**Desktop robot arm kit with gripper**

**Who and why**
- A state college system buys by open tender for its introductory automation classes. Students build the arm, program it from a computer and repair it for later groups.
- Volume: 1,000 kits a year, all alike.

**What it must do**
- Pick up, turn, carry and set down small objects up to 45 mm wide.
- Reach at least 270 mm from shoulder to fingertips, fingers open.
- Hold 85 g at full reach for a few seconds at a time.
- Turn at least 150° about its base.
- Standing free, pick and place 85 g at 140 mm straight in front of the base's axis. It may be fixed to the bench for work farther out.

**Size and mass**
- All feet within a 160 × 110 mm patch of bench.
- Complete arm under 700 g; kits travel between campuses by parcel.

**Connections**
- The colleges' regulated wall supplies: 6 V, 5 A, 5.5 × 2.1 mm barrel plug. The arm may draw 30 W at most.
- Commands arrive on a serial line with a 6P4C modular plug.
- One switch turns everything off.

**Use**
- Dry classrooms, 10 to 35 °C.
- A fall from a 750 mm bench must not break a link.
- Students build it with hand tools and a soldering iron, and can replace any motor themselves. Motors must be an ordinary open-market type, since the contract asks for five years of spares.

**Cost**
- Parts and packing at most $140 a kit, without the wall supply.

**Maker**
- A small sheet-cutting shop that packs teaching kits. New tooling may cost $15,000 in all, and there is no labour for assembling arms before dispatch.

---

**What 85 g at arm's length costs**

Everything starts from the payload at full reach. I set two links of 95.25 mm between axes and a hand about 110 mm long with its fingers open, which gives 301 mm of reach. My mass estimate is 35 g for the upper arm, 120 g for the forearm with two motors, and 65 g for the hand. The worst case is a thin object, because the fingers move forward as they close and the load then sits 307 mm out. The shoulder needs 9.81 × (0.085 × 0.307 + 0.065 × 0.242 + 0.120 × 0.133 + 0.035 × 0.048) = 0.58 N m. The same sum gives 0.31 N m at the elbow and 0.13 N m at the wrist.

The price and the five years of spares point to the standard hobby servo: motor, gears, position sensor and driver in one 45 g case, 0.40 N m at stall on 6 V, 180° of travel. Geared motors with separate encoders and drivers would take most of the $140. One servo can carry the elbow and the wrist, but not the shoulder. I consider moving the elbow and wrist servos down to the turntable and driving those joints by rods. That removes 9.81 × 0.045 × (0.085 + 0.180) = 0.12 N m and leaves 0.46, still too much for one servo, and it adds rods and bearings. So each joint is driven directly, and the shoulder gets two servos, 0.80 N m together. All five large servos are the same spare part.

The shoulder servos both face the near side. One stands between the upper arm's plates and the other outside the far plate, so both turn the same way for the same pulse. Their horns bear on faces 50.8 mm apart, and the servos' own bushes are the shoulder's bearings. The two must not fight each other. A 24-tooth spline only sets in 15° steps, so each arm plate has curved slots that trim one step either way, and the screws are tightened with both servos driven to centre. Two screws at 100 N each, on an 8.4 mm radius with friction of 0.3, hold 0.5 N m. That is above a servo's stall only while each screw keeps 80 N. Nylon creeps, so the clamp left after weeks has to be measured, or the setting pinned.

**Flat plates, few tools**

Moulded links would need a mould for each shape, and $15,000 doesn't buy that. I draw the structure as 20 flat pieces in 13 patterns, all laser-cut from 3.2 mm polycarbonate. Acrylic cuts more cleanly but cracks at pressed joints and in falls. Stress in the arm is low: even the shoulder's whole load on one arm plate's weakest section, through the spacers' holes, is 580 N mm / 191 mm³ = 3 MPa.

Only three small pieces are moulded: the roller cradles, the passive pivots and the rubber finger sleeves. The shoulder brackets and the switch panel are 1.5 mm aluminium 5052, cut and bent once. The gripper's bushes are turned from 6061. Posts, spacers, screws and snap rivets are bought.

The plates stand 47.6 mm apart in the upper arm. The forearm lies between them, with a servo at each end. Each horn drives the near plate. On the far side a nylon pivot, taped to the servo's bottom, runs with 0.3 mm of play in the hole that would otherwise clear a horn's hub. Both upper arm plates are therefore one part.

**Keeping the turntable level**

The base servo hangs under the upper disc and turns the turntable directly. If its shaft also took the tilt, 580 N mm on a bored 5.8 mm nylon output (18.5 mm³) would be 31 MPa before any shock. So five 6 mm acetal balls on radial pins carry the turntable, 26 mm from the axis. A shim under the horn, 0.1 to 0.6 mm, is chosen at assembly so that the turntable lies on all of them. The load's resultant falls outside the balls, so the horn's screw has to hold the turntable down. Over the short side of the ring, 21 mm out, it pulls (0.58 − 4.3 × 0.021) / 0.021 = 23 N. A captive ring would relieve the screw but adds parts. This is undecided: the ring goes in unless the servo's maker confirms that the output bears the pull.

The shoulder axis is 13.2 mm above the turntable. The arm plate's round end, 12.2 mm in radius, clears it by 1 mm, and a flat servo lead fits under the near servo.

**Not tipping over**

At full stretch the arm turns over its front foot, 43 mm from the axis, even without a load. With the load, about 0.24 N m is missing. Ballast over the axis would have to weigh nearly 0.6 kg, which breaks the mass limit, and longer feet break the bench patch. So the base is a light cage of two 98.4 mm discs and six posts, with the controller's tray behind it as a small counterweight. Two of the tray's feet are bored for 3 mm bench screws, which take 5 N each at most.

**Fingers that stay parallel**

A single pivot for each finger would squeeze wide objects out. Each finger hangs instead on a 29 mm crank and links of the same length, so it moves without turning. A micro servo turns one crank and a pair of gear sectors, module 1.5 and 21 mm apart, brings the other with it. The sleeves open to 54 mm at their roots and just under at the tips, since each tang is toed in 0.6° against play and bending.

The squeeze is least with the fingers closed: 0.29 / (2 × 0.029) = 5 N on each at stall. A third of that, which the servo can bear for long, still holds 1.7 N by friction at 0.5, against the payload's 0.83 N.

I estimate up to 50 N on a pivot at stall, when the fingertips press on the widest object. It shouldn't turn on a screw thread, so each has a tapped bush with 0.06 mm of play in a reamed hole. The holes that place the servo are reamed in the same jig, which fixes the gears' centres.

**Power and leads**

All servos stalled draw 5 × 0.8 + 0.6 = 4.6 A, or 27.6 W. Two 2.5 A fuses, not in the model yet, are to split the channels and protect the 3 A plugs. A 9 V battery feeds the logic, so that servo current can't reset it, and a two-pole toggle cuts both supplies. The controller has eight channels, six of them used.

The leads of wrist and gripper run between the forearm plates and join the elbow's. All three pass over the upper arm's spacers and return to the board in a tied loop. The shoulder leads have free loops for the base's half turn.

**Building and repairing it**

The order is bottom disc, tray and posts, controller, upper disc with base servo and cradles, balls, turntable, shoulder, forearm, hand, leads, battery. The near arm plate goes on after the forearm and closes the upper arm round it. Students solder the servo header's pins and six power wires; the rest is screwed, riveted, pressed, stuck, tied or just laid in. Snap rivets hold the large servos. The base servo is the slowest to change: the near shoulder servo covers its horn's screw, so the arm has to come off first.

**Check against the brief**

- Object width 45 mm: met, just under 54 mm at the fingertips.
- Reach 270 mm: met, 301 mm.
- 85 g at full reach: met on torque, at 73% of stall in the shoulder and 78% in the elbow. How long the servos bear it is to be tested.
- Base turn 150°: met, 180°.
- Free-standing work at 140 mm: met by estimate. At 160 mm the centre of mass is 0.22 N m / 6.7 N = 33 mm ahead of the axis, inside the front foot; to be tested.
- Feet within 160 × 110 mm: met, 132 × 94 mm.
- Mass under 700 g: met, about 600 g.
- Supply and 30 W: met, 27.6 W with everything stalled at the listed currents. That leaves only 8%, so sample servos have to be measured.
- Serial plug: not finished. The board has holes for the pegs of a 6P4C socket, but the socket and the circuit aren't drawn yet, and the microcontroller's program is still to be written.
- One switch: met, its two poles cut the 6 V and 9 V leads.
- Classroom temperatures: to be tested with the servos under load.
- Fall from 750 mm: to be tested.
- Hand tools, a soldering iron and replaceable motors: met, by screws, snap rivets and plugs.
- Five years of spares: both servos are ordinary types; sellers have yet to confirm supply.
- 1,000 kits a year without assembly labour: they go out as loose parts; the hours for cutting and reaming have to be worked out.
- $140 a kit and $15,000 of tooling: not costed. Bought servos, one thickness of polycarbonate and only three small moulds serve them. Release needs a priced parts list and mould quotes.

Some weak spots stay open. Held level, the shoulder needs 0.33 N m even unloaded, more than the 0.27 N m that two servos bear for long, so the arm has to rest between reaches, which the host's program must enforce. Without power it sinks; the buyer has to be asked whether it needs a balance spring. No limit switches keep it off its own base; only the host's program can, once its limits are written. One small screw holds the turntable down. Standing free, the arm also tips when it reaches far back or aside, where the manual must call for the bench screws.

design.py (build123d, millimetres) builds the pieces and their assembly, and ends with product, the parts list, where each made piece names the folder of its shop programs. Its other words: bodies: what moves as one, the first standing still; joins: how the copies of a body hold; joints: a tree, each at 0 in the pose drawn; loops: pins that close a linkage; couples: gears, screws, belts and cables; cables: drawn only; order: each copy with the way it comes from, and how far; show: about six seconds of the product at work; in_place: wound, tied or threaded where it sits; yearly: how many are made in a year; spec: the ratings, loads, sizes and flows of such a product; turn: leaves its place by turning; drives: what moves each axis; tools: tool points with their payload. Part 1 of 2:

FILE: design.py
"""Desktop servo arm kit: base turn, shoulder, elbow, wrist and a geared parallel gripper, in laser-cut polycarbonate."""

from math import acos, asin, cos, degrees, pi, radians, sin, tan

from build123d import *


# ---- Pose, in degrees: directions are counted from +x toward +z
YAW = -9.5
UPPER_ANGLE = 61.7
FORE_ANGLE = 193.7
HAND_ANGLE = 168.8
CRANK_ANGLE = 75  # from the hand's axis; the fingers are wide open
SERVO_TURN = 180
ELBOW_SHUT = 28  # least angle between the links, at which the forearm clears the spacers

# ---- Sheet and fastenings
SHEET = 3.2  # 1/8 inch polycarbonate
METAL = 1.5
BEND_R = 1.5
THREAD, THREAD_PITCH = 2.84, 0.635  # 4-40 UNC
SCREW_CLEAR = 3.3
SCREW_L = {"5/16": 7.9, "3/8": 9.5, "1/2": 12.7, "5/8": 15.9}
LOCK_NUT, DOME_NUT = (4.76, 2.8), (6.35, 6.4)  # across flats, high
DOME_DEPTH = 4
SPACER_D = 6.4
TAPPING_D, TAPPING_L, TAPPING_FLANGE = 2.2, 8, 5  # the full thread passes right through a horn
TAPPING_PILOT, TAPPING_CLEAR = 1.7, 2.4
RIVET_D = 4
RIVET_HOLE = 4.2
TIE_W, TIE_T, TIE_HEAD = 2.5, 1, (3.6, 5, 4.7)
TIE_SPAN = 6  # inside a tie that holds leads to a plate
TIE_SEAT = 1.1  # from the middle of a hole to the strap that lies in it

# ---- Standard servo: z = 0 on top of the lugs, the long end toward +x
SERVO_L, SERVO_W = 40.6, 19.8
SERVO_UP, SERVO_DOWN = 9, 27.6
SERVO_MID = 10.15  # from the shaft to the middle of the case
LUG_SPAN, LUG_T, LUG_HOLE = 53.4, 2.5, 4.4
LUG_PITCH = (48, 10)
LUG_HOLES = [(SERVO_MID + sx * LUG_PITCH[0] / 2, sy * LUG_PITCH[1] / 2) for sx in (-1, 1) for sy in (-1, 1)]
WINDOW = (41, 20.4)
RIB_SLOT = 2.4  # as wide as the laser needs
LEAD_UP = 4  # the lead leaves the short end this far above the bottom
SPLINE_D, SPLINE_L, SPLINE_TEETH = 5.8, 3.6, 24
HORN_TOP = 14.5
HORN_D, HORN_T = 24, 2.5
HORN_HUB, HORN_PILOT, HORN_FLOOR = 8.6, 7.2, 1
HORN_R = 8.4  # circle of the horn's four holes
HUB_HOLE = 7.6
SPLINE_STEP = 360 / SPLINE_TEETH

# ---- Micro servo, drawn the same way
MICRO_L, MICRO_W = 30, 12
MICRO_UP, MICRO_DOWN = 5.8, 21.8
MICRO_MID = 5
MICRO_LUG_T, MICRO_LUG_HOLE, MICRO_PITCH = 2, 3.1, 36.4
MICRO_SEAT = 2.9  # reamed with the pivots' holes, so that the servo's screws set the gears' centres
MICRO_HOLES = [MICRO_MID - MICRO_PITCH / 2, MICRO_MID + MICRO_PITCH / 2]
MICRO_SPACER = 6
MICRO_HORN_R = 6.5
MICRO_HORN_ANGLE = 45  # from the crank's arm

# ---- Base
FOOT_D, FOOT_H, FOOT_R = 8, 2.8, 43  # close under the rim
DISC_D = 98.4
POST_R, POST_L = 44.45, 38.1
POST_ANGLES = (90, 150, 210, 270)
TRAY_POST_ANGLES = (-30, 30)
ROLLER_R, ROLLER_D, ROLLER_BORE, ROLLER_COUNT = 26, 6, 1.7, 5  # balls on radial pins carry the turntable
AXLE_D, AXLE_L, AXLE_PLAY = 1.6, 9.5, 0.2
HORN_SHIM = 0.3  # chosen from 0.1 to 0.6 at assembly, so that the turntable lies on all its rollers
AXLE_Z = HORN_TOP + HORN_SHIM - SHEET - ROLLER_D / 2  # above the upper disc
CRADLE_H, CRADLE_STEM, CRADLE_WALL, CRADLE_POCKET = AXLE_Z + AXLE_D / 2, 5.6, 1.3, 6.8
CRADLE_KEY, KEY_PLAY = (1.3, 2.2, 1.6), 0.2
FLOOR_Z = FOOT_H + SHEET  # top of the bottom disc
DECK_Z = FLOOR_Z + POST_L  # underside of the upper disc
TABLE_Z = DECK_Z + HORN_TOP + HORN_SHIM + SHEET  # top of the turntable
BATTERY = (46.2, 17.5, 26.5)  # 6LR61 on its narrow side
BATTERY_AT = (-25, -25.5)
CLIP_T = 5.5

# ---- Turntable and shoulder
TABLE_D = 88.9
SHOULDER_H = 13.2
BRACKET_L, BRACKET_H, BRACKET_FOOT = 57, 23.5, 24
BRACKET_BAR = 5.7  # joins the two legs behind the cut-out
BRACKET_SCREW_Y = 17
BRACKET_CORNER = 1.5
TABLE_TIE = (-13.5, 36.5)  # holds the far servo's lead out of the upper arm's way

# ---- Links
LINK = 95.25
ARM_W, ARM_GAP = 24.4, 47.6
ARM_SPACER_V = 8.5
NEAR_Y, FAR_Y = -ARM_GAP / 2, ARM_GAP / 2 + SHEET  # the faces that horns bear on
LUG_Y = NEAR_Y + HORN_TOP
FORE_H, FORE_WAIST, FORE_GAP = 26, 20, 15.9
FORE_END, FORE_CORNER = 28.9, 9  # from the middle of a servo
FORE_STEP = (27.2, 30.4)  # where the waist sets in, from the middle of a servo
FORE_SPACER = 30.2
FORE_MID = SERVO_MID - LINK / 2
FORE_LEAD_Z = (TIE_SPAN - FORE_WAIST) / 2  # the leads of wrist and gripper run between the plates
LEAD_NOTCH = (4, 5)  # lets the far plate pass over the servos' leads
TAPE = (17, 16, 0.8)
PIVOT_W, PIVOT_WALL, PIVOT_PLAY = 20, 1.6, 0.3
PIVOT_H = ARM_GAP / 2 - (LUG_Y + SERVO_DOWN + TAPE[2]) - PIVOT_PLAY
PIVOT_PIN = HUB_HOLE - PIVOT_PLAY
DRAFT = 1

# ---- Hand: x = 0 on the wrist's axis, the fingers toward -x
HAND_L, HAND_ROOT, HAND_TIP = 41.8, 20, 7.2
HAND_SPACER_X = -24.8
TAB_X, TAB_L, TAB_PLAY = -34.3, 9.3, 0.2
NIB_R, NIB_PITCH, NIB_GRIP = 2, 6.4, 0.1  # four nibs in each slot press on the tab's faces
SHOULDER_GRIP = 0.2  # the gripper plate's shoulders stand this much wider than the spacer is long
STRIP_X = (-40, -28.3)
MODULE, TEETH, PRESSURE_ANGLE, BACKLASH = 1.5, 14, 20, 0.25
SECTOR = range(-4, 2)  # teeth, counted from the one that is in mesh
GEAR_X, GEAR_Y = -52, MODULE * TEETH / 2
GEAR_BLANK = 19
IDLER_X, IDLER_Y = -68.3, 4
CRANK, LINK_W, LINK_HOLE = 29, 6.4, 3
BUSH_HOLE, BUSH_L, BUSH_EDGE = 5, 6.6, 0.3
BUSH_PLAY, BUSH_FLOAT = 0.06, 0.3  # in the reamed hole, and along it
BUSH_D, BUSH_JOURNAL, LONG_BUSH_L = BUSH_HOLE - BUSH_PLAY, SHEET + BUSH_FLOAT, BUSH_L + SHEET
LOWER_Z = -BUSH_JOURNAL / 2  # top of the lower links
UPPER_Z = LOWER_Z + BUSH_L  # underside of the cranks and upper links
FINGER_Z = UPPER_Z - BUSH_JOURNAL / 2
FINGER_BOSS, TANG_L = 4.2, 30.5
TOE_IN = 0.6  # degrees; the pivots' play and the tang's bending take it up, so that loaded fingers lie parallel
BARB_X, BARB_L, BARB_H = (-11, -20), 3, 0.4
SLEEVE_D, SLEEVE_L, SLEEVE_X, SLEEVE_GRIP = 9.6, 30, -4.5, 0.5
SLEEVE_DEPTH = TANG_L + SLEEVE_X + 0.5
MICRO_Z = -SHEET / 2 - MICRO_SPACER
MICRO_HORN_TOP = UPPER_Z - MICRO_Z
GRIP_TURN = round(CRANK_ANGLE - degrees(asin((SLEEVE_D / 2 - IDLER_Y) / CRANK)), 1)  # until the sleeves meet

# ---- Tray, switch panel and controller
TRAY_X, TRAY_W = (28.5, 43, 98.5), 101
TRAY_NOSE = 56
TRAY_Z = FLOOR_Z + SHEET
TRAY_FEET, TRAY_FOOT_D = [(79, -38), (79, 38)], 12
BENCH_HOLES, BENCH_HOLE = [(50, -41), (50, 41)], 3.4  # for two 3 mm screws into the bench, each through a foot
PANEL_X, PANEL_Y = 78.5, -48
PANEL_L, PANEL_H, PANEL_FOOT, PANEL_CORNER = 39, 18.5, 20, 3
PANEL_SCREWS = [(-15, 14), (15, 14)]
PANEL_AXIS = 10.2
SWITCH_X, SWITCH_D = -6.5, 6  # M6 x 0.75 bush
JACK_X, JACK_D = 10.5, 8  # M8 x 0.75 bush; takes a 5.5 x 2.1 barrel plug
PANEL_CLEAR = 0.2
SWITCH_CASE, SWITCH_BUSH, SWITCH_PIVOT, SWITCH_TILT = (13.2, 12.2, 9.7), 9, 6.9, 12.5
SWITCH_TAGS, SWITCH_TAG_L = (4.7, 4.8), 4.2
JACK_L, JACK_TAG_L, JACK_TAGS = 11, 4, 7
BOARD_X, BOARD = 71.25, (35.5, 53.4, 1.6)
BOARD_HOLES = [(sx * 14.05, sy * 23) for sx in (-1, 1) for sy in (-1, 1)]
BOARD_HOLE, BOARD_CORNER = 3.2, 1
STANDOFF_L = 19
BOARD_Z = TRAY_Z + STANDOFF_L
PIN_PITCH, PIN, PIN_HOLE = 2.54, 0.64, 1  # servo header: 0.025 inch square pins, 0.1 inch apart
CHANNELS, HEADER_Y, HEADER_H = 8, -19, 2.5
PLUG_H, PLUG_GRIP = 14, 0.03
WIRE_PADS = {"servo plus": (-14.5, -8), "servo minus": (-14.5, -3.5), "logic plus": (-14.5, 2), "logic minus": (-14.5, 6.2)}
WIRE_HOLE = 1.15
SOCKET_Y, SOCKET_PEGS, SOCKET_PEG_D = 20.5, 12, 2.3  # pegs of the 6P4C serial socket
WIRE_D, POWER_D, BUNDLE_D = 1.3, 1.6, 5

UP = (Align.CENTER, Align.CENTER, Align.MIN)
DOWN = (Align.CENTER, Align.CENTER, Align.MAX)


def polar(radius, angle):
    return (radius * cos(radians(angle)), radius * sin(radians(angle)))


POSTS = [polar(POST_R, a) for a in POST_ANGLES]
TRAY_POSTS = [polar(POST_R, a) for a in TRAY_POST_ANGLES]
CRADLES = [Rot(0, 0, 180 + k * 360 / ROLLER_COUNT) * Pos(ROLLER_R, 0, 0) for k in range(ROLLER_COUNT)]
BRACKET_Y = [y + HORN_TOP + LUG_T for y in (NEAR_Y, FAR_Y)]
BRACKET_SCREWS = [(SERVO_MID + s * LUG_PITCH[0] / 2, y + BRACKET_SCREW_Y) for y in BRACKET_Y for s in (-1, 1)]
ARM_SPACERS = [(LINK / 2, -ARM_SPACER_V), (LINK / 2, ARM_SPACER_V)]
FORE_SPACERS = [SERVO_MID - FORE_SPACER, SERVO_MID - LINK + FORE_SPACER]
CHANNEL_X = [(k - (CHANNELS - 1) / 2) * PIN_PITCH for k in range(CHANNELS)]


# ======== Cut-outs that several plates share
def horn_holes():
    """The horn's pilot, and two curved slots that trim a spline step each way: the screws are tightened with the servo driven to its centre.
    Each clamps 100 N, 12 MPa under its flange, and the two hold 0.5 N m by friction on the horn."""
    with BuildSketch(mode=Mode.PRIVATE) as holes:
        Circle(HUB_HOLE / 2)
        for side in (90, 270):
            with BuildLine(mode=Mode.PRIVATE):
                arc = CenterArc((0, 0), HORN_R, side - SPLINE_STEP, 2 * SPLINE_STEP)
            SlotArc(arc, TAPPING_CLEAR)
    return holes.sketch


def servo_seat():
    """The standard servo's window, with slots for the lugs' ribs and four rivet holes on 48 x 10."""
    with BuildSketch(mode=Mode.PRIVATE) as seat:
        with Locations((SERVO_MID, 0)):
            Rectangle(*WINDOW)
            SlotOverall(LUG_SPAN, RIB_SLOT)
        with Locations(*LUG_HOLES):
            Circle(RIVET_HOLE / 2)
    return seat.sketch


def corners(sketch, *points):
    return [sketch.vertices().sort_by_distance((*p, 0))[0] for p in points]


# ======== Base
def make_bottom_disc():
    with BuildPart() as disc:
        with BuildSketch():
            Circle(DISC_D / 2)
            with Locations(*POSTS, *TRAY_POSTS):
                Circle(SCREW_CLEAR / 2, mode=Mode.SUBTRACT)
        extrude(amount=SHEET)
    return disc.part


def make_upper_disc():
    seat = servo_seat()
    with BuildPart() as disc:
        with BuildSketch():
            Circle(DISC_D / 2)
            with Locations(*POSTS, *TRAY_POSTS):
                Circle(SCREW_CLEAR / 2, mode=Mode.SUBTRACT)
            with Locations(*CRADLES):  # for each cradle's screw and keys
                RectangleRounded(CRADLE_STEM + KEY_PLAY, CRADLE_KEY[1] + KEY_PLAY, 0.3, mode=Mode.SUBTRACT)
            add(seat, mode=Mode.SUBTRACT)
        extrude(amount=SHEET)
    return disc.part


def cradle_pocket():
    """The room in a cradle: a bowl for the roller, and a groove for its pin."""
    radius, floor, groove = CRADLE_POCKET / 2, AXLE_Z - CRADLE_POCKET / 2, AXLE_D + AXLE_PLAY / 2
    with BuildPart(mode=Mode.PRIVATE) as pocket:
        with BuildSketch(Plane.XZ) as half:
            Polygon((0, floor), (radius - (CRADLE_H - floor) * tan(radians(DRAFT)), floor), (radius, CRADLE_H), (0, CRADLE_H), align=None)
            fillet(corners(half, (radius, floor)), 2)
        revolve(axis=Axis.Z)
        with BuildSketch(Plane.YZ), Locations((0, AXLE_Z + (groove - AXLE_D) / 2)):
            Circle(groove / 2)
            Rectangle(groove, AXLE_D, align=(Align.CENTER, Align.MIN))
        extrude(amount=(AXLE_L + AXLE_PLAY) / 2, both=True)
    return pocket.part


def make_roller_cradle():
    """The pin lies along x in an open groove, where the turntable traps it; two keys under the stem keep it radial."""
    stem, bowl, lean = CRADLE_STEM / 2, CRADLE_POCKET / 2 + CRADLE_WALL, tan(radians(DRAFT))
    ear, ear_w, ear_h = (AXLE_L + AXLE_PLAY) / 2 + CRADLE_WALL, AXLE_D + 2 * CRADLE_WALL, AXLE_D + CRADLE_WALL
    neck, belly = AXLE_Z - CRADLE_POCKET / 2 - CRADLE_WALL, CRADLE_H - ear_h
    pocket = cradle_pocket()
    with BuildPart() as cradle:
        with BuildSketch(Plane.XZ) as half:
            Polygon((0, 0), (stem, 0), (stem + lean * neck, neck), (bowl - lean * ear_h, belly - 0.5), (bowl, CRADLE_H), (0, CRADLE_H), align=None)
            fillet(corners(half, (stem, neck), (bowl, belly - 0.5)), 0.8)
        revolve(axis=Axis.Z)
        with BuildSketch(Plane.XY.offset(CRADLE_H)):
            RectangleRounded(2 * ear, ear_w, 1)
        extrude(amount=-ear_h, taper=DRAFT)
        fillet(cradle.edges().filter_by(GeomType.ELLIPSE), CRADLE_WALL / 2)
        with BuildSketch():
            with GridLocations(CRADLE_STEM - CRADLE_KEY[0], 0, 2, 1):
                RectangleRounded(*CRADLE_KEY[:2], 0.3)
            Circle(stem, mode=Mode.INTERSECT)
        extrude(amount=-CRADLE_KEY[2])
        add(pocket, mode=Mode.SUBTRACT)
        Hole(TAPPING_PILOT / 2)
    return cradle.part


def make_turntable():
    reach = BRACKET_Y[1] + BRACKET_FOOT
    with BuildPart() as table:
        with BuildSketch() as plan:
            Circle(TABLE_D / 2)
            with Locations((SERVO_MID, reach / 2)):  # tongue under the far servo
                Rectangle(BRACKET_L + 1, reach)
            fillet(plan.vertices().filter_by_position(Axis.Y, 1, reach + 1), 3)
            Circle(HUB_HOLE / 2, mode=Mode.SUBTRACT)
            with PolarLocations(HORN_R, 2, 90):
                Circle(TAPPING_CLEAR / 2, mode=Mode.SUBTRACT)
            with Locations(*BRACKET_SCREWS):
                Circle(SCREW_CLEAR / 2, mode=Mode.SUBTRACT)
            with Locations(TABLE_TIE), GridLocations(0, TIE_SPAN + 2 * TIE_SEAT, 1, 2):
                Circle(SCREW_CLEAR / 2, mode=Mode.SUBTRACT)
        extrude(amount=SHEET)
    return table.part


def angle_section(high, foot):
    """A bent angle in the YZ plane: the upright's face on y = 0, the foot's underside on z = 0."""
    with BuildSketch(Plane.YZ, mode=Mode.PRIVATE) as section:
        Polygon((0, 0), (foot, 0), (foot, METAL), (METAL, METAL), (METAL, high), (0, high), align=None)
        fillet(corners(section, (METAL, METAL)), BEND_R)
        fillet(corners(section, (0, 0)), BEND_R + METAL)
    return section.sketch


def make_shoulder_bracket():
    with BuildPart() as bracket:
        extrude(angle_section(BRACKET_H, BRACKET_FOOT), amount=BRACKET_L / 2, both=True)
        fillet(bracket.edges().filter_by(Axis.Y).group_by(Axis.Z)[-1] + bracket.edges().filter_by(Axis.Z).group_by(Axis.Y)[-1], BRACKET_CORNER)
        with BuildSketch():
            RectangleRounded(WINDOW[0], 2 * (BRACKET_FOOT - BRACKET_BAR), BRACKET_CORNER)
            with Locations((0, BRACKET_SCREW_Y)), GridLocations(LUG_PITCH[0], 0, 2, 1):
                Circle(SCREW_CLEAR / 2)
        extrude(amount=BRACKET_H, mode=Mode.SUBTRACT)
        with BuildSketch(Plane.XZ):
            with Locations((0, SHOULDER_H)), GridLocations(*LUG_PITCH, 2, 2):
                Circle(RIVET_HOLE / 2)
        extrude(amount=-METAL, mode=Mode.SUBTRACT)
    return bracket.part


# ======== Arm
def make_upper_arm_plate():
    holes = horn_holes()
    with BuildPart() as plate:
        with BuildSketch():
            SlotCenterPoint((LINK / 2, 0), (0, 0), ARM_W)
            with Locations((0, 0), (LINK, 0)):
                add(holes, mode=Mode.SUBTRACT)
            with Locations(*ARM_SPACERS):
                Circle(SCREW_CLEAR / 2, mode=Mode.SUBTRACT)
        extrude(amount=SHEET)
    return plate.part


def forearm_outline():
    """Waisted, with the elbow's axis at the origin and the wrist's at x = -LINK."""
    end, wide, slim = LINK / 2 + FORE_END, LINK / 2 - FORE_STEP[0], LINK / 2 - FORE_STEP[1]
    half = [(end, FORE_H / 2), (wide, FORE_H / 2), (slim, FORE_WAIST / 2)]
    top = half + [(-x, y) for x, y in reversed(half)]
    with BuildSketch(mode=Mode.PRIVATE) as outline:
        with Locations((FORE_MID, 0)):
            Polygon(*top, *[(x, -y) for x, y in reversed(top)], align=None)
        fillet(outline.vertices().filter_by_position(Axis.X, FORE_MID - wide - 1, FORE_MID + wide + 1), 3)
        fillet(outline.vertices().group_by(Axis.X)[0] + outline.vertices().group_by(Axis.X)[-1], FORE_CORNER)
        with Locations(*[(x, 0) for x in FORE_SPACERS]):
            Circle(SCREW_CLEAR / 2, mode=Mode.SUBTRACT)
    return outline.sketch


def make_near_forearm_plate():
    outline, seat = forearm_outline(), servo_seat()
    with BuildPart() as plate:
        with BuildSketch():
            add(outline)
            with Locations((0, 0), (-LINK, 0)):
                add(seat, mode=Mode.SUBTRACT)
        extrude(amount=SHEET)
    return plate.part


def make_far_forearm_plate():
    outline = forearm_outline()
    with BuildPart() as plate:
        with BuildSketch():
            add(outline)
            with Locations((SERVO_MID, 0), (SERVO_MID - LINK, 0)):
                Rectangle(*WINDOW, mode=Mode.SUBTRACT)
                with Locations((-WINDOW[0] / 2, 0)):
                    RectangleRounded(2 * LEAD_NOTCH[0], LEAD_NOTCH[1], 1.5, mode=Mode.SUBTRACT)
            with Locations((FORE_MID, TIE_SPAN + TIE_SEAT - FORE_WAIST / 2)):  # for a tie round the leads and the lower edge
                Circle(SCREW_CLEAR / 2, mode=Mode.SUBTRACT)
        extrude(amount=SHEET)
    return plate.part


def make_passive_pivot():
    """Taped to a servo's bottom by its flat face; its pin runs in the far plate."""
    with BuildPart() as pivot:
        with BuildSketch():
            RectangleRounded(PIVOT_W, PIVOT_W, 2)
        extrude(amount=PIVOT_H - 0.4, taper=DRAFT)
        with BuildSketch(Plane.XY.offset(PIVOT_WALL)):  # cored out
            RectangleRounded(PIVOT_W - 2 * PIVOT_WALL, PIVOT_W - 2 * PIVOT_WALL, 0.8)
        extrude(amount=PIVOT_H, taper=-DRAFT, mode=Mode.SUBTRACT)
        with BuildSketch(Plane.XZ) as half:  # thrust shoulder, and the pin with its lead-in
            hub, pin, top, lean = PIVOT_PIN / 2 + 0.9, PIVOT_PIN / 2, PIVOT_H + SHEET + 2 * PIVOT_PLAY, tan(radians(DRAFT))
            bore = pin - PIVOT_WALL
            Polygon((bore, PIVOT_WALL), (hub + lean * (PIVOT_H - PIVOT_WALL), PIVOT_WALL), (hub, PIVOT_H), (pin, PIVOT_H), (pin - lean * SHEET, top - 0.5),
                    (pin - 0.5, top), (bore + lean * (top - PIVOT_WALL), top), align=None)
            fillet(corners(half, (pin, PIVOT_H)), PIVOT_WALL / 4)
        revolve(axis=Axis.Z)
        floor = pivot.edges().filter_by_position(Axis.Z, PIVOT_WALL - 0.01, PIVOT_WALL + 0.01)
        fillet(floor, PIVOT_WALL / 4)
    return pivot.part


# ======== Hand and gripper
def tab_slot():
    """Its nibs hold the gripper plate's tab without play, so that the gripper cannot pitch."""
    with BuildSketch(mode=Mode.PRIVATE) as slot:
        Rectangle(TAB_L + TAB_PLAY, SHEET + TAB_PLAY)
        with GridLocations(NIB_PITCH, SHEET - NIB_GRIP + 2 * NIB_R, 2, 2):
            Circle(NIB_R, mode=Mode.SUBTRACT)
    return slot.sketch


def make_hand_side_plate():
    holes, slot = horn_holes(), tab_slot()
    with BuildPart() as plate:
        with BuildSketch() as side:
            Circle(HORN_D / 2)
            Polygon((0, -HAND_ROOT / 2), (0, HAND_ROOT / 2), (-HAND_L, HAND_TIP / 2), (-HAND_L, -HAND_TIP / 2), align=None)
            fillet(corners(side, (-HORN_D / 3, HAND_ROOT / 2), (-HORN_D / 3, -HAND_ROOT / 2)), 5)
            fillet(side.vertices().group_by(Axis.X)[0], 2.5)
            add(holes, mode=Mode.SUBTRACT)
            with Locations((HAND_SPACER_X, 0)):
                Circle(SCREW_CLEAR / 2, mode=Mode.SUBTRACT)
            with Locations((TAB_X, 0)):
                add(slot, mode=Mode.SUBTRACT)
        extrude(amount=SHEET)
    return plate.part


def make_gripper_plate():
    half, front, rear = (ARM_GAP + SHOULDER_GRIP) / 2, *STRIP_X  # the spacer's screws draw the side plates against its shoulders
    nose, edge, lobe = IDLER_X - BUSH_HOLE + 0.4, GEAR_Y + BUSH_HOLE - 0.4, GEAR_Y + MICRO_HOLES[1] + 3.8
    blends = {(GEAR_X + 3.4, lobe): 3, (GEAR_X - 2.4, lobe): 3, (GEAR_X - 10.5, 2 * GEAR_Y): 8, (GEAR_X - 11.5, 9): 2, (nose, 8.6): 4, (nose, -8.6): 4,
              (GEAR_X - 11.5, -9): 2, (GEAR_X - 4, -edge): 5, (front, -edge): 1}
    with BuildPart() as plate:
        with BuildSketch() as plan:
            Polygon((front, -half), (rear, -half), (rear, half), (front, half), (GEAR_X + 7.5, half), *blends, align=None)
            for corner, radius in blends.items():
                fillet(corners(plan, corner), radius)
            with Locations((TAB_X, 0)):
                Rectangle(TAB_L, ARM_GAP + 2 * SHEET)
            with Locations((IDLER_X, IDLER_Y), (IDLER_X, -IDLER_Y), (GEAR_X, -GEAR_Y)):
                Circle(BUSH_HOLE / 2, mode=Mode.SUBTRACT)
            with Locations((GEAR_X, GEAR_Y)):  # clears the horn's hub and its screws' tips
                Circle(MICRO_HORN_R + 1.5, mode=Mode.SUBTRACT)
            with Locations(*[(GEAR_X, GEAR_Y + y) for y in MICRO_HOLES]):
                Circle(MICRO_SEAT / 2, mode=Mode.SUBTRACT)
        extrude(amount=SHEET)
    return plate.part


def gear_crank_outline(angles):
    """An arm along +x on a blank with involute teeth at these angles."""
    pitch = MODULE * TEETH / 2
    base, root, tip = pitch * cos(radians(PRESSURE_ANGLE)), pitch - 1.25 * MODULE, pitch + MODULE

    def flank(radius, side):
        roll = acos(base / max(radius, base))
        involute = tan(radians(PRESSURE_ANGLE)) - radians(PRESSURE_ANGLE) - (tan(roll) - roll)
        return polar(radius, side * degrees((pi * MODULE - BACKLASH) / (4 * pitch) + involute))

    with BuildSketch(mode=Mode.PRIVATE) as tooth:
        with BuildLine():
            for side in (-1, 1):
                Polyline((0, 0), flank(base, side))
                ThreePointArc(flank(base, side), flank(pitch + MODULE / 4, side), flank(tip, side))
            ThreePointArc(flank(tip, -1), (tip, 0), flank(tip, 1))
        make_face()
    with BuildSketch(mode=Mode.PRIVATE) as crank:
        Circle(GEAR_BLANK / 2)
        Polygon((0, 0), *[polar(tip, a) for a in sorted(angles)], align=None, mode=Mode.SUBTRACT)
        Circle(root)
        with Locations(*[Rot(0, 0, a) for a in angles]):
            add(tooth.sketch)
        SlotCenterPoint((CRANK / 2, 0), (0, 0), LINK_W)
        with Locations((CRANK, 0)):
            Circle(LINK_HOLE / 2, mode=Mode.SUBTRACT)
    return crank.sketch


def make_driven_crank():
    outline = gear_crank_outline([90 + CRANK_ANGLE + k * 360 / TEETH for k in SECTOR])
    with BuildPart() as crank:
        with BuildSketch():
            add(outline)
            Circle(HUB_HOLE / 2, mode=Mode.SUBTRACT)
            with PolarLocations(MICRO_HORN_R, 2, MICRO_HORN_ANGLE):
                Circle(TAPPING_CLEAR / 2, mode=Mode.SUBTRACT)
        extrude(amount=SHEET)
    return crank.part


def make_following_crank():
    outline = gear_crank_outline([-90 - CRANK_ANGLE - (k + 0.5) * 360 / TEETH for k in SECTOR])
    with BuildPart() as crank:
        with BuildSketch():
            add(outline)
            Circle(LINK_HOLE / 2, mode=Mode.SUBTRACT)
        extrude(amount=SHEET)
    return crank.part


def make_gripper_link():
    with BuildPart() as link:
        with BuildSketch():
            SlotCenterPoint((CRANK / 2, 0), (0, 0), LINK_W)
            with Locations((0, 0), (CRANK, 0)):
                Circle(LINK_HOLE / 2, mode=Mode.SUBTRACT)
        extrude(amount=SHEET)
    return link.part


def make_finger():
    """The link's pivot is the origin and the crank's lies behind and outside it; the tang points to -x."""
    heel = (GEAR_X - IDLER_X, GEAR_Y - IDLER_Y)
    with BuildSketch(mode=Mode.PRIVATE) as tang:
        with Locations((-TANG_L / 2, 0)):
            Rectangle(TANG_L, LINK_W)
        fillet(tang.vertices().group_by(Axis.X)[0], 1)
        for x in BARB_X:  # they keep the sleeve on
            Polygon((x - BARB_L, -LINK_W / 2), (x, -LINK_W / 2 - BARB_H), (x, LINK_W / 2 + BARB_H), (x - BARB_L, LINK_W / 2), align=None)
    with BuildPart() as finger:
        with BuildSketch() as plan:
            SlotCenterPoint((heel[0] / 2, heel[1] / 2), (0, 0), 2 * FINGER_BOSS)
            Polygon((0, 0), heel, (heel[0], heel[1] + FINGER_BOSS), (2, heel[1] + 1), (-FINGER_BOSS, LINK_W / 2 - BARB_H), align=None)
            add(tang.sketch, rotation=TOE_IN)
            fillet(corners(plan, (2, heel[1] + 1)), 5)
            with Locations((0, 0), heel):
                Circle(BUSH_HOLE / 2, mode=Mode.SUBTRACT)
        extrude(amount=SHEET / 2, both=True)
    return finger.part


def make_finger_sleeve():
    with BuildPart() as sleeve:
        with BuildSketch(Plane.XZ) as half:
            Rectangle(SLEEVE_D / 2, SLEEVE_L, align=Align.MIN)
            fillet(corners(half, (SLEEVE_D / 2, SLEEVE_L)), SLEEVE_D / 2 - 0.3)
        revolve(axis=Axis.Z)
        Box(SHEET - SLEEVE_GRIP, LINK_W - SLEEVE_GRIP, SLEEVE_DEPTH, align=UP, mode=Mode.SUBTRACT)  # tight on the tang
    return sleeve.part


def make_pivot_bush(length=BUSH_L):
    """Tapped, so that its screw fixes it to the upper link before the lower one goes on; plate or finger turns on it and not on a thread."""
    with BuildPart() as bush:
        Cylinder(BUSH_D / 2, BUSH_JOURNAL, align=UP)
        chamfer(bush.edges().sort_by(Axis.Z)[0], BUSH_EDGE)
        with Locations((0, 0, BUSH_JOURNAL)):
            Cylinder(LINK_W / 2, length - BUSH_JOURNAL, align=UP)
        Hole(THREAD / 2)
    return bush.part


def make_long_pivot_bush():
    """For the driven crank, where the servo leaves no room for a lower link."""
    return make_pivot_bush(LONG_BUSH_L)


# ======== Tray, panel and controller
def make_tray():
    nose, wing, end = TRAY_X
    half = [(nose, TRAY_NOSE / 2), (wing, TRAY_W / 2), (end, TRAY_W / 2)]
    with BuildPart() as tray:
        with BuildSketch() as plan:
            Polygon(*[(x, -y) for x, y in half], *reversed(half), align=None)
            fillet(plan.vertices(), 3)
            with Locations(*TRAY_POSTS, *[(BOARD_X + x, y) for x, y in BOARD_HOLES], *[(PANEL_X + x, PANEL_Y + y) for x, y in PANEL_SCREWS]):
                Circle(SCREW_CLEAR / 2, mode=Mode.SUBTRACT)
            with Locations(*BENCH_HOLES):
                Circle(BENCH_HOLE / 2, mode=Mode.SUBTRACT)
        extrude(amount=SHEET)
    return tray.part


def make_switch_panel():
    with BuildPart() as panel:
        extrude(angle_section(PANEL_H, PANEL_FOOT), amount=PANEL_L / 2, both=True)
        fillet(panel.edges().filter_by(Axis.Y).group_by(Axis.Z)[-1] + panel.edges().filter_by(Axis.Z).group_by(Axis.Y)[-1], PANEL_CORNER)
        with Locations(*PANEL_SCREWS):
            Hole(SCREW_CLEAR / 2)
        with BuildSketch(Plane.XZ):
            for x, d in ((SWITCH_X, SWITCH_D), (JACK_X, JACK_D)):
                with Locations((x, PANEL_AXIS)):
                    Circle((d + PANEL_CLEAR) / 2)
        extrude(amount=-METAL, mode=Mode.SUBTRACT)
    return panel.part


def make_controller_board():
    with BuildPart() as board:
        with BuildSketch():
            RectangleRounded(BOARD[0], BOARD[1], BOARD_CORNER)
            with Locations(*BOARD_HOLES):
                Circle(BOARD_HOLE / 2, mode=Mode.SUBTRACT)
            with Locations((0, HEADER_Y)), GridLocations(PIN_PITCH, PIN_PITCH, CHANNELS, 3):
                Circle(PIN_HOLE / 2, mode=Mode.SUBTRACT)
            with Locations(*WIRE_PADS.values()):
                Circle(WIRE_HOLE / 2, mode=Mode.SUBTRACT)
            with Locations((0, SOCKET_Y)), GridLocations(SOCKET_PEGS, 0, 2, 1):
                Circle(SOCKET_PEG_D / 2, mode=Mode.SUBTRACT)
        extrude(amount=BOARD[2])
    return board.part


# ======== Bought: servos
def servo_shell(length, width, mid, up, down, seams):
    """A case in three parts, with the wells for its screws and the mouth for its lead."""
    with BuildPart(mode=Mode.PRIVATE) as shell:
        with BuildSketch(Plane.XY.offset(-down)), Locations((mid, 0)):
            RectangleRounded(length, width, 1.6)
        extrude(amount=up + down)
        chamfer(shell.edges().group_by(Axis.Z)[0], 1.2)
        chamfer(shell.edges().group_by(Axis.Z)[-1], 0.6)
        for z in seams:
            with BuildSketch(Plane.XY.offset(z)), Locations((mid, 0)):
                Rectangle(length + 1, width + 1)
                RectangleRounded(length - 0.5, width - 0.5, 1.4, mode=Mode.SUBTRACT)
            extrude(amount=0.25, mode=Mode.SUBTRACT)
        with Locations((mid, 0, -down)), GridLocations(length - 6, width - 6, 2, 2):  # wells of the case's screws
            Cylinder(1.5, 0.8, align=UP, mode=Mode.SUBTRACT)
        with Locations((mid - length / 2, 0, LEAD_UP - down)):
            Box(2, 3 * WIRE_D + 0.6, WIRE_D + 0.6, mode=Mode.SUBTRACT)
    return shell.part


def make_servo_case():
    shell = servo_shell(SERVO_L, SERVO_W, SERVO_MID, SERVO_UP, SERVO_DOWN, (-6, 6.5 - SERVO_DOWN))
    collar = HORN_TOP - SPLINE_L - 0.2
    with BuildPart() as case:
        add(shell)
        with BuildSketch():
            with Locations((SERVO_MID, 0)):
                RectangleRounded(LUG_SPAN, SERVO_W - 1, 1.5)
            with Locations(*LUG_HOLES):
                Circle(LUG_HOLE / 2, mode=Mode.SUBTRACT)
        extrude(amount=-LUG_T)
        with BuildSketch(Plane.XZ), Locations((SERVO_MID, 0)):  # ribs on the lugs
            Polygon((-LUG_SPAN / 2 + 1, 0), (LUG_SPAN / 2 - 1, 0), (SERVO_L / 2, 2), (-SERVO_L / 2, 2), align=None)
        extrude(amount=0.6, both=True)
        with BuildSketch(Plane.XZ), Locations((SERVO_MID + SERVO_L / 2, SERVO_UP)):  # the lid slopes over the motor
            Polygon((-5, 0), (0, -3), (0, 0), align=None)
        extrude(amount=SERVO_W, both=True, mode=Mode.SUBTRACT)
        with Locations((HORN_D / 2 + 6, 0, SERVO_UP)):  # recess for the label
            Box(13, SERVO_W - 4, 0.3, align=DOWN, mode=Mode.SUBTRACT)
        Cylinder(5.5, collar, align=UP)
        with Locations((0, 0, collar)):
            Hole(SPLINE_D / 2 + 0.05, 7)
    return case.part


def make_micro_servo_case():
    shell = servo_shell(MICRO_L, MICRO_W, MICRO_MID, MICRO_UP, MICRO_DOWN, (-4, 6 - MICRO_DOWN))
    collar = MICRO_HORN_TOP - SPLINE_L - 0.2
    with BuildPart() as case:
        add(shell)
        with BuildSketch():
            with Locations((MICRO_MID, 0)):
                RectangleRounded(MICRO_PITCH + 6, 8, 3)
            with Locations(*[(x, 0) for x in MICRO_HOLES]):
                Circle(MICRO_LUG_HOLE / 2, mode=Mode.SUBTRACT)
        extrude(amount=-MICRO_LUG_T)
        Cylinder(4.5, collar, align=UP)
        with Locations((0, 0, collar)):
            Hole(SPLINE_D / 2 + 0.05, 7)
    return case.part


def spline(play):
    """The servos' 24-tooth output spline."""
    with BuildSketch(mode=Mode.PRIVATE) as teeth:
        Polygon(*[polar(SPLINE_D / 2 + play - 0.3 * (k % 2), k * SPLINE_STEP / 2) for k in range(2 * SPLINE_TEETH)], align=None)
    return teeth.sketch


def make_servo_output():
    """z = 0 at the spline's end, level with the horn's face."""
    with BuildPart() as output:
        extrude(spline(0), amount=-SPLINE_L)
        with Locations((0, 0, -SPLINE_L)):
            Cylinder(SPLINE_D / 2, 7.1, align=DOWN)
        Hole(1.25, 7)
    return output.part


def horn_hub():
    with BuildPart(mode=Mode.PRIVATE) as hub:
        Cylinder(HORN_HUB / 2, SPLINE_L, align=DOWN)
        Cylinder(HORN_PILOT / 2, HORN_FLOOR, align=UP)
        extrude(spline(0.02), amount=-SPLINE_L, mode=Mode.SUBTRACT)
        Hole(1.35)
    return hub.part


def make_round_horn():
    hub = horn_hub()
    with BuildPart() as horn:
        with BuildSketch():
            Circle(HORN_D / 2)
            Circle(HORN_HUB / 2 - 0.5, mode=Mode.SUBTRACT)
            with PolarLocations(HORN_R, 4):
                Circle(TAPPING_PILOT / 2, mode=Mode.SUBTRACT)
        extrude(amount=-HORN_T)
        add(hub)
    return horn.part


def make_micro_horn():
    hub = horn_hub()
    with BuildPart() as horn:
        with BuildSketch():
            SlotCenterToCenter(2 * MICRO_HORN_R, 5)
            Circle(HORN_HUB / 2 - 0.5, mode=Mode.SUBTRACT)
            with PolarLocations(MICRO_HORN_R, 2):
                Circle(TAPPING_PILOT / 2, mode=Mode.SUBTRACT)
        extrude(amount=-HORN_T)
        add(hub)
    return horn.part


# ======== Bought: fastenings
def make_button_screw(size):
    length, r = SCREW_L[size], THREAD / 2
    with BuildPart() as screw:
        with BuildSketch(Plane.XZ):
            with BuildLine():
                Polyline((1.1, 1.5), (0, 1.5), (0, -length), (r - 0.35, -length), (r, 0.35 - length), (r, 0), (2.7, 0), (2.7, 0.35))
                RadiusArc((2.7, 0.35), (1.1, 1.5), -3)
            make_face()
        revolve(axis=Axis.Z)
        with BuildSketch(Plane.XY.offset(0.5)):
            RegularPolygon(0.8, 6, major_radius=False)
        extrude(amount=1, mode=Mode.SUBTRACT)
    return screw.part


def make_cap_screw(size):
    with BuildPart() as screw:
        Cylinder(2.3, THREAD, align=UP)
        Cylinder(THREAD / 2, SCREW_L[size], align=DOWN)
        chamfer([screw.edges().sort_by(Axis.Z)[k] for k in (0, -1)], 0.3)
        with BuildSketch(Plane.XY.offset(THREAD / 2)):
            RegularPolygon(1.2, 6, major_radius=False)
        extrude(amount=THREAD, mode=Mode.SUBTRACT)
    return screw.part


def make_pan_screw(d, length, head, high, point=0, flange=0):
    with BuildPart() as screw:
        Cylinder(head / 2, high, align=UP)
        fillet(screw.edges().sort_by(Axis.Z)[-1], high / 2)
        if flange:
            Cylinder(flange / 2, 0.5, align=UP)
        Cylinder(d / 2, length - point, align=DOWN)
        if point:
            with Locations((0, 0, -length)):
                Cone(0.2, d / 2, point, align=UP)
        with Locations((0, 0, high), Location((0, 0, high), (0, 0, 90))):
            Box(0.55 * head, 0.13 * head, 0.55 * high, align=DOWN, mode=Mode.SUBTRACT)
    return screw.part


def make_nut(d, flats, high):
    with BuildPart() as nut:
        with BuildSketch():
            RegularPolygon(flats / 2, 6, major_radius=False)
            Circle(d / 2, mode=Mode.SUBTRACT)
        extrude(amount=high)
        with BuildSketch(Plane.XZ):
            Polygon((0, 0), (flats / 2, 0), (flats, high / 2 - 0.01), (flats, high / 2 + 0.01), (flats / 2, high), (0, high), align=None)
        revolve(axis=Axis.Z, mode=Mode.INTERSECT)
    return nut.part


def make_crowned_nut(flats, high, hexagon, rounding, depth):
    nut = make_nut(THREAD, flats, hexagon)
    with BuildPart() as crowned:
        with BuildSketch(Plane.XZ) as half:
            with Locations((0, hexagon)):
                Rectangle(flats / 2 - 0.15, high - hexagon, align=Align.MIN)
            fillet(corners(half, (flats / 2, high)), rounding)
        revolve(axis=Axis.Z)
        Cylinder(THREAD / 2, depth, align=UP, mode=Mode.SUBTRACT)
        add(nut)
    return crowned.part


def make_dome_nut():
    return make_crowned_nut(*DOME_NUT, hexagon=2.8, rounding=2.8, depth=DOME_DEPTH)


def make_lock_nut():
    return make_crowned_nut(*LOCK_NUT, hexagon=2, rounding=0.5, depth=LOCK_NUT[1])


def make_snap_rivet(grip):
    """As set: the pin is pushed home and the split tail has spread behind the work."""
    with BuildPart() as rivet:
        with BuildSketch(Plane.XZ) as half:
            Polygon((0, -grip - 3.5), (1.4, -grip - 3.5), (2.7, -grip - 0.5), (2.7, -grip), (RIVET_D / 2, -grip), (RIVET_D / 2, 0),
                    (3.2, 0), (3.2, 0.8), (3.5, 0.8), (3.5, 2.2), (0, 2.2), align=None)
            fillet(corners(half, (3.5, 2.2)), 1.1)
        revolve(axis=Axis.Z)
        with Locations((0, 0, -0.8), Location((0, 0, -0.8), (0, 0, 90))):
            Box(1.2, 6, grip + 3, align=DOWN, mode=Mode.SUBTRACT)
    return rivet.part


def make_spacer(length, outside=SPACER_D, bore=THREAD):
    with BuildPart() as spacer:
        Cylinder(outside / 2, length, align=UP)
        chamfer(spacer.edges().filter_by(GeomType.CIRCLE), 0.2)
        Hole(bore / 2)
    return spacer.part


def make_horn_shim():
    with BuildPart() as shim:
        Cylinder(2.5, HORN_SHIM, align=DOWN)
        Hole(1.35)
    return shim.part


def make_roller():
    with BuildPart() as roller:
        Sphere(ROLLER_D / 2)
        Hole(ROLLER_BORE / 2)
    return roller.part


def make_roller_pin():
    with BuildPart() as pin:
        Cylinder(AXLE_D / 2, AXLE_L)
        chamfer(pin.edges().filter_by(GeomType.CIRCLE), 0.15)
    return pin.part


def make_foot(d, high):
    with BuildPart() as foot:
        Cone(0.42 * d, d / 2, high, align=DOWN)
    return foot.part


def make_bored_foot():
    foot = make_foot(TRAY_FOOT_D, FLOOR_Z)
    with BuildPart() as bored:
        add(foot)
        with Locations(Location((0, 0, -FLOOR_Z), (180, 0, 0))):
            CounterBoreHole(BENCH_HOLE / 2, 3.2, FLOOR_Z / 2)
    return bored.part


def make_pivot_tape():
    with BuildPart() as tape:
        Box(*TAPE, align=UP)
    return tape.part


def make_cable_tie():
    with BuildPart() as tie:
        Cylinder(BUNDLE_D / 2 + TIE_T, TIE_W)
        with Locations(((BUNDLE_D + TIE_HEAD[0]) / 2, 0, 0)):
            Box(*TIE_HEAD)
        Hole(BUNDLE_D / 2)
    return tie.part


def make_plate_tie(layers):
    """Drawn round a strip of plate and so many flat leads. x = 0 on the plate's bare face, where the head lies; the leads run along z."""
    deep = SHEET + layers * WIRE_D
    with BuildPart() as tie:
        with BuildSketch(), Locations((-deep / 2, 0)):
            RectangleRounded(deep + 2 * TIE_T, TIE_SPAN + 2 * TIE_T, TIE_T)
            Rectangle(deep, TIE_SPAN, mode=Mode.SUBTRACT)
        extrude(amount=TIE_W / 2, both=True)
        with Locations((TIE_HEAD[0] / 2, 0, 0)):
            Box(*TIE_HEAD)
    return tie.part


# ======== Bought: electrics
def make_battery():
    with BuildPart() as battery:
        Box(*BATTERY, align=(Align.MIN, Align.CENTER, Align.MIN))
        fillet(battery.edges().filter_by(Axis.X), 2.2)
        chamfer(battery.edges().group_by(Axis.X)[0] + battery.edges().group_by(Axis.X)[-1], 0.5)
        with BuildSketch(Plane.YZ), Locations((0, BATTERY[2] / 2)):  # the jacket is crimped over the bottom plate
            RectangleRounded(BATTERY[1] - 3, BATTERY[2] - 3, 1)
        extrude(amount=0.5, mode=Mode.SUBTRACT)
        with Locations((BATTERY[0] / 2, 0, BATTERY[2])):  # and its seam runs along a narrow side
            Box(BATTERY[0], 0.4, 0.2, align=DOWN, mode=Mode.SUBTRACT)
        with BuildSketch(Plane.YZ.offset(BATTERY[0])), Locations((0, BATTERY[2] / 2)), GridLocations(0, 12.7, 1, 2):
            Circle(2.9)
        extrude(amount=2.3)
    return battery.part


def make_battery_clip():
    with BuildPart() as clip:
        with BuildSketch(Plane.YZ.offset(BATTERY[0])), Locations((0, BATTERY[2] / 2)):
            RectangleRounded(13, 26, 4)
        extrude(amount=CLIP_T)
        fillet(clip.edges().group_by(Axis.X)[-1], 1.2)
        with BuildSketch(Plane.YZ.offset(BATTERY[0])), Locations((0, BATTERY[2] / 2)), GridLocations(0, 12.7, 1, 2):
            Circle(2.9)
        extrude(amount=2.5, mode=Mode.SUBTRACT)
    return clip.part


def make_switch_bush():
    with BuildPart() as bush:
        Box(SWITCH_CASE[0], SWITCH_CASE[1], 0.6, align=DOWN)
        with GridLocations(0, SWITCH_CASE[1] - 0.4, 1, 2):  # the cover's tabs clasp the case
            Box(10, 0.4, 6, align=DOWN)
        Cylinder(SWITCH_D / 2, SWITCH_BUSH, align=UP)
        with Locations((0, 0, SWITCH_BUSH)):
            Hole(2.2, 4.5)
    return bush.part


def make_switch_case():
    with BuildPart() as case:
        with Locations((0, 0, -0.6)):
            Box(SWITCH_CASE[0] - 0.4, SWITCH_CASE[1] - 0.8, SWITCH_CASE[2] - 0.6, align=DOWN)
        chamfer(case.edges().group_by(Axis.Z)[0], 0.5)
    return case.part


def make_switch_terminals():
    with BuildPart() as tags:
        with Locations((0, 0, -SWITCH_CASE[2])), GridLocations(*SWITCH_TAGS, 3, 2):
            Box(0.8, 2, SWITCH_TAG_L, align=DOWN)
    return tags.part


def make_switch_lever():
    with BuildPart() as lever:
        Sphere(2.15)
        Cone(1, 1.45, 11, align=UP)
        with Locations((0, 0, 11)):
            Sphere(1.5)
    return lever.part


def make_power_jack():
    with BuildPart() as jack:
        Cylinder(5.3, JACK_L, align=DOWN)
        Cylinder(JACK_D / 2, 4.5, align=UP)
        with Locations((0, 0, 4.5)):
            Hole(2.85, 10)
        with Locations((0, 0, -5.5)):
            Cylinder(1, 8, align=UP)
        with Locations((0, 0, -JACK_L)), GridLocations(0, JACK_TAGS, 1, 2):
            Box(2.2, 0.5, JACK_TAG_L, align=DOWN)
    return jack.part


def make_header_body():
    with BuildPart() as body:
        Box(CHANNELS * PIN_PITCH, 3 * PIN_PITCH, HEADER_H, align=UP)
        with GridLocations(PIN_PITCH, PIN_PITCH, CHANNELS, 3):
            Box(PIN, PIN, HEADER_H, align=UP, mode=Mode.SUBTRACT)
    return body.part


def make_header_pin():
    with BuildPart() as pin:
        with Locations((0, 0, -3)):
            Box(PIN, PIN, 11.5, align=UP)
        chamfer(pin.edges().group_by(Axis.Z)[0] + pin.edges().group_by(Axis.Z)[-1], 0.15)
    return pin.part


def make_servo_plug():
    with BuildPart() as plug:
        Box(PIN_PITCH - 0.1, 3 * PIN_PITCH + 0.2, PLUG_H, align=UP)
        chamfer(plug.edges().filter_by(Axis.Z).group_by(Axis.X)[0], 0.4)
        with GridLocations(0, PIN_PITCH, 1, 3):
            Box(PIN - PLUG_GRIP, PIN - PLUG_GRIP, 7, align=UP, mode=Mode.SUBTRACT)
    return plug.part


# ======== Frames: one for each link, as posed
SIDE = Rot(90, 0, 0)  # stands a plate, servo or screw up so that its +z faces the near side
BACK = Rot(-90, 0, 0)
FLIP = Rot(180, 0, 0)
WORLD = Location()
DECK = Pos(0, 0, DECK_Z)
TABLE = Pos(0, 0, TABLE_Z) * Rot(0, 0, YAW)
SHOULDER = TABLE * Pos(0, 0, SHOULDER_H)
UPPER = SHOULDER * Rot(0, -UPPER_ANGLE, 0)
ELBOW = UPPER * Pos(LINK, 0, 0)
FORE = ELBOW * Rot(0, UPPER_ANGLE + 180 - FORE_ANGLE, 0)
WRIST = FORE * Pos(-LINK, 0, 0)
HAND = WRIST * Rot(0, FORE_ANGLE - HAND_ANGLE, 0)
MICRO = HAND * Pos(GEAR_X, GEAR_Y, MICRO_Z) * Rot(0, 0, 90)
FAR_CRANK, NEAR_CRANK = [HAND * Pos(GEAR_X, s * GEAR_Y, 0) * Rot(0, 0, 180 - s * CRANK_ANGLE) for s in (1, -1)]
FAR_IDLER, NEAR_IDLER = [HAND * Pos(IDLER_X, s * IDLER_Y, 0) * Rot(0, 0, 180 - s * CRANK_ANGLE) for s in (1, -1)]
REACH = polar(CRANK, 180 - CRANK_ANGLE)
FINGERS = [HAND * Pos(IDLER_X + REACH[0], s * (IDLER_Y + REACH[1]), FINGER_Z) * Rot(90 - 90 * s, 0, 0) for s in (1, -1)]
SLEEVES = [place * Rot(0, 0, TOE_IN) * Pos(SLEEVE_X, 0, 0) for place in FINGERS]
TIP = Pos(CRANK, 0, 0)
PLATE_PIVOTS = [FAR_IDLER, NEAR_IDLER, NEAR_CRANK]
FINGER_PIVOTS = [p * TIP for p in PLATE_PIVOTS]
PIVOTS = [*PLATE_PIVOTS, *FINGER_PIVOTS, FAR_CRANK * TIP]
PANEL = Pos(PANEL_X, PANEL_Y, TRAY_Z)
SWITCH, JACK = [PANEL * Pos(x, METAL, PANEL_AXIS) * SIDE for x in (SWITCH_X, JACK_X)]
PCB = Pos(BOARD_X, 0, BOARD_Z)
HEADER = PCB * Pos(0, HEADER_Y, BOARD[2])
CELL = Pos(*BATTERY_AT, FLOOR_Z)
ROLLERS = [DECK * place * Pos(0, 0, SHEET + AXLE_Z) * Rot(0, 90, 0) for place in CRADLES]

# Base, near shoulder, far shoulder, elbow and wrist
SERVOS = [DECK, *[SHOULDER * Pos(0, y + HORN_TOP, 0) * SIDE for y in (NEAR_Y, FAR_Y)], *[f * Pos(0, LUG_Y, 0) * SIDE for f in (FORE, WRIST)]]
HORNS = [TABLE * Pos(0, 0, -SHEET), *[f * Pos(0, y, 0) * SIDE for f, y in ((UPPER, NEAR_Y), (UPPER, FAR_Y), (ELBOW, NEAR_Y), (HAND, NEAR_Y))]]
OUTPUTS = [HORNS[0] * Pos(0, 0, -HORN_SHIM), *HORNS[1:]]
MICRO_HORN = FAR_CRANK * Pos(0, 0, UPPER_Z) * Rot(0, 0, MICRO_HORN_ANGLE)


def at(frame, x=0, y=0, z=0):
    return [round(v, 3) for v in (frame * Pos(x, y, z)).position]


def way(frame, x, y, z):
    return [round(v, 5) for v in ((frame * Pos(x, y, z)).position - frame.position).normalized()]


# ======== Wiring
FRAMES = {"base": WORLD, "turntable": TABLE, "upper arm": UPPER, "forearm": FORE, "hand": HAND}
X, Y, Z = (1, 0, 0), (0, 1, 0), (0, 0, 1)


def headings(points, first, last):
    """Directions of a smooth run through the points."""
    inner = [((b - a).normalized() + (c - b).normalized()).normalized() for a, b, c in zip(points, points[1:], points[2:])]
    return [Vector(first).normalized(), *inner, Vector(last).normalized()]


def servo_lead(route, first, channel):
    """Ground, supply and signal side by side, from a servo to its plug. route: (body, point, the way across the ribbon[, layer in a bundle])."""
    bodies = [stop[0] for stop in route] + ["base"]
    points = [Vector(at(FRAMES[stop[0]], *stop[1])) for stop in route] + [Vector(at(HEADER, CHANNEL_X[channel], 0, HEADER_H + PLUG_H))]
    ways = headings(points, first, (0, 0, -1))
    across = [Vector(way(FRAMES[stop[0]], *stop[2])) for stop in route]
    across = [(a - w * a.dot(w)).normalized() * WIRE_D for a, w in zip(across, ways)] + [Vector(0, PIN_PITCH, 0)]
    layers = [sum(stop[3:]) for stop in route] + [0]
    points = [p + w.cross(a) * layer for p, w, a, layer in zip(points, ways, across, layers)]
    return [{"d": WIRE_D, "finish": f"{colour} plastic", "through": [[b, list(p + a * k), list(w)] for b, p, a, w in zip(bodies, points, across, ways)]}
            for k, colour in ((-1, "black"), (0, "red"), (1, "yellow"))]


def wire(colour, points, first, last):
    points = [Vector(p) for p in points]
    return {"d": POWER_D, "finish": f"{colour} plastic", "through": [["base", list(p), list(w)] for p, w in zip(points, headings(points, first, last))]}

def bundle(layer):
    """The leads of elbow, wrist and gripper: over the upper arm's spacers, then in a tied loop that pays out for the arm at full stretch."""
    arm = [((54, 3, -7), Y), ((53, 1.5, -18), Y), ((51.5, 0, -34), Y), ((52.5, 0, -47), Y), ((52.5, 2, -53), Y)]
    loop = [((120, 1.5, 96), Y), ((142, 7.5, 87.5), Y), ((146.5, 8.5, 84.5), Y), ((160, 9.5, 68), Y), ((152, 4.5, 56), Y),
            ((130.5, -2, 53), Y), ((125, -4, 53), Y), ((98, -14.5, 52.5), Y),
            ((81.5, -18.7, LEAD_TOP - WIRE_D), Y)]
    return [("upper arm", p, a, layer) for p, a in arm] + [("base", p, a, layer) for p, a in loop]


def along_forearm(layer):
    """On edge against the far plate's inner face and tied to it, where the upper arm's spacers cannot reach."""
    y = LUG_Y + FORE_GAP - (layer + 0.5) * WIRE_D
    return [("forearm", (x, y, z), Z) for x, z in ((-66, -13), (-49, FORE_LEAD_Z), (FORE_MID - 3, FORE_LEAD_Z), (FORE_MID + 3, FORE_LEAD_Z))]


def under_servo(y, floor):
    """Flat between a shoulder servo and the turntable, clear of the upper arm's plates."""
    return [("turntable", (x, y, floor + WIRE_D / 2), Y) for x in (-18, -12, 30, 36)]


def switch_tag(column, row):
    return at(SWITCH, column * SWITCH_TAGS[0], row * SWITCH_TAGS[1] / 2, 1 - SWITCH_CASE[2] - SWITCH_TAG_L)


def jack_tag(row):
    return at(JACK, 0, row * JACK_TAGS / 2, 1 - JACK_L - JACK_TAG_L)


def pad(name, below=0):
    return at(PCB, *WIRE_PADS[name], -below)


def clip_lead(y):
    return at(CELL, BATTERY[0] + CLIP_T / 2, y, BATTERY[2] - 0.3)


LEAD_X, LEAD_Y = SERVO_MID - SERVO_L / 2, LUG_Y + SERVO_DOWN - LEAD_UP
LEAD_TOP = TABLE_Z - SHEET - 5  # over the controller, every lead lies under the sweep of the turntable's tongue and its screws
ROUTES = [
    # base
    ([("base", (LEAD_X, 0, DECK_Z - SERVO_DOWN + LEAD_UP), (0, -1, 0)), ("base", (-19, 8, 20), (-1, 0, 0)), ("base", (-10, 17, 19), Y), ("base", (26, 15.5, 19), Y),
      ("base", (43, 8, 22), Y), ("base", (51.3, -2, 33), Y), ("base", (52, -12, 45), (1, 2, 0)), ("base", (56.5, -17, LEAD_TOP - 2), (1, 4, 0))], (-1, 0, 0)),
    # near and far shoulder, each with a free loop for the base's half turn
    ([("turntable", (LEAD_X, LEAD_Y, SHOULDER_H), Z), ("turntable", (-20, 15, 14), (0, 1, 2)), ("turntable", (-26, 15.2, 8.5), (-1, 3, 0)), ("turntable", (-23, 15.2, 3.2), Y),
      *under_servo(15.2, METAL), ("turntable", (43, 16, 1.5), Y), ("turntable", (50, 25, -2.5), (-1, 0.3, 0)), ("turntable", (49, 48, -2), (-1, 0, 1)),
      ("turntable", (55, 66, 1), Z), ("turntable", (64, 58, -1), (1, 0, 2)), ("turntable", (62, 36, -6), X),
      ("base", (64.5, 8, LEAD_TOP), X), ("base", (64.5, -11.5, LEAD_TOP), (2, 1, 0))], way(TABLE, -1, 0, 0)),
    ([("turntable", (LEAD_X, LEAD_Y + FAR_Y - NEAR_Y, SHOULDER_H), Z), ("turntable", (-20, 62, 11), Z), ("turntable", (-26, 51, 6), (1, 0, 2)),
      ("turntable", (-25, 40.5, 2), (2, 1, 1)), *under_servo(TABLE_TIE[1], 0), ("turntable", (43, 37, 1.5), Y), ("turntable", (50, 41, 9), (-1, 2, 0)),
      ("turntable", (54, 46, 21), (-1, 1, 0)), ("turntable", (58, 41, 31), (-1, 0, 0)), ("turntable", (70, 31, 29), (-1, -1, 0)),
      ("base", (86, 10, 78), (-1, 0, 0)), ("base", (88.5, 6.5, 62), (-1, 1, 0)),
      ("base", (83, -0.5, LEAD_TOP), (-1, 1, 0)), ("base", (72.5, -12.5, LEAD_TOP), (-1, 1, 0))], way(TABLE, -1, 0, 0)),
    # elbow
    ([("forearm", (LEAD_X, LEAD_Y, 0), (0, 0, -1)), ("forearm", (-19, 15.5, -4), (1, 1, -1)), ("forearm", (-21, 11, -16), (1, 2, 0)), *bundle(-1)], way(FORE, -1, 0, 0)),
    # wrist
    ([("forearm", (LEAD_X - LINK, LEAD_Y, 0), (0, 0, -1)), ("forearm", (-112, LEAD_Y, -7), X), ("forearm", (-104, 12.5, -15.5), Z), ("forearm", (-86, 5.5, -15.5), Z),
      *along_forearm(0), ("forearm", (-24, 4, -15), (1, 1, 0)), *bundle(0)], way(FORE, -1, 0, 0)),
    # gripper
    ([("hand", (GEAR_X, GEAR_Y + MICRO_MID - MICRO_L / 2, MICRO_Z - MICRO_DOWN + LEAD_UP), X), ("hand", (-46, -5.5, -29), (1, 1, 1)), ("hand", (-32.5, 3.5, -40.5), (1, 2, 1)),
      ("hand", (-16.5, 14, -49.5), (0, 2, 1)), ("hand", (-3.5, 15.5, -45), (0, 2, 1)), ("forearm", (-80, 6, -23), (0, 1, 1)),
      *along_forearm(1), ("forearm", (-26, 2, -15), (1, 1, 0)), *bundle(1)], way(HAND, 0, -1, 0)),
]
LEADS = [servo_lead(route, first, channel) for channel, (route, first) in enumerate(ROUTES)]
POWER = [
    wire("red", [jack_tag(1), (83, -29.5, 28), (71, -29, 28.5), switch_tag(-1, 1)], (0, 0.3, 1), (0, -0.5, -1)),
    wire("red", [switch_tag(0, 1), (71, -23, 21), (62, -11, 17), pad("servo plus", 5), pad("servo plus")], Y, Z),
    wire("black", [jack_tag(-1), (92.5, -23, 15), (84, -7, 15), (64, -3.5, 17), pad("servo minus", 5), pad("servo minus")], (0.4, 1, 0), Z),
    wire("red", [clip_lead(1.2), (29, -20, 38), (39, -16, 35), (47.5, -18, 31.5), (51.5, -27, 32.5), (57.5, -31, 26), (62, -32, 18.5), switch_tag(-1, -1)], Z, X),
    wire("red", [switch_tag(0, -1), (72, -20, 13), (64, 1, 13), pad("logic plus", 6), pad("logic plus")], Y, Z),
    wire("black", [clip_lead(-1.2), (31, -22, 40.5), (37, -11, 36), (46, 2, 22), (52, 6, 18.5), pad("logic minus", 5), pad("logic minus")], Z, Z),
]


def tie_on(lead, index, head):
    _, point, heading = LEADS[lead][1]["through"][index]
    heading, head = Vector(heading), Vector(head)
    return Location(Plane(point, x_dir=head - heading * head.dot(heading), z_dir=heading))


TIES = [tie_on(4, -12, Z), tie_on(4, -9, (-1, 0, 2)), tie_on(4, -5, (1, -1, -1)), tie_on(4, -3, Y)]

if __name__ == "__main__":
    short_screw, screw, pivot_screw = [make_cap_screw(size) for size in ("5/16", "3/8", "5/8")]
    floor_screw, tray_screw, micro_screw = [make_button_screw(size) for size in ("3/8", "1/2", "5/8")]
    nut, dome_nut = make_lock_nut(), make_dome_nut()
    tapping_screw, horn_screw = make_pan_screw(TAPPING_D, TAPPING_L, 4, 1.8, 1.75, TAPPING_FLANGE), make_pan_screw(2.5, 6, 5, 2.1)
    long_rivet, short_rivet = make_snap_rivet(SHEET + LUG_T), make_snap_rivet(METAL + LUG_T)
    case, output, horn = make_servo_case(), make_servo_output(), make_round_horn()
    post, short_post, standoff = make_spacer(POST_L), make_spacer(POST_L - SHEET), make_spacer(STANDOFF_L)
    arm_spacer, fore_spacer, micro_spacer = make_spacer(ARM_GAP), make_spacer(FORE_GAP), make_spacer(MICRO_SPACER, 6, 3.2)
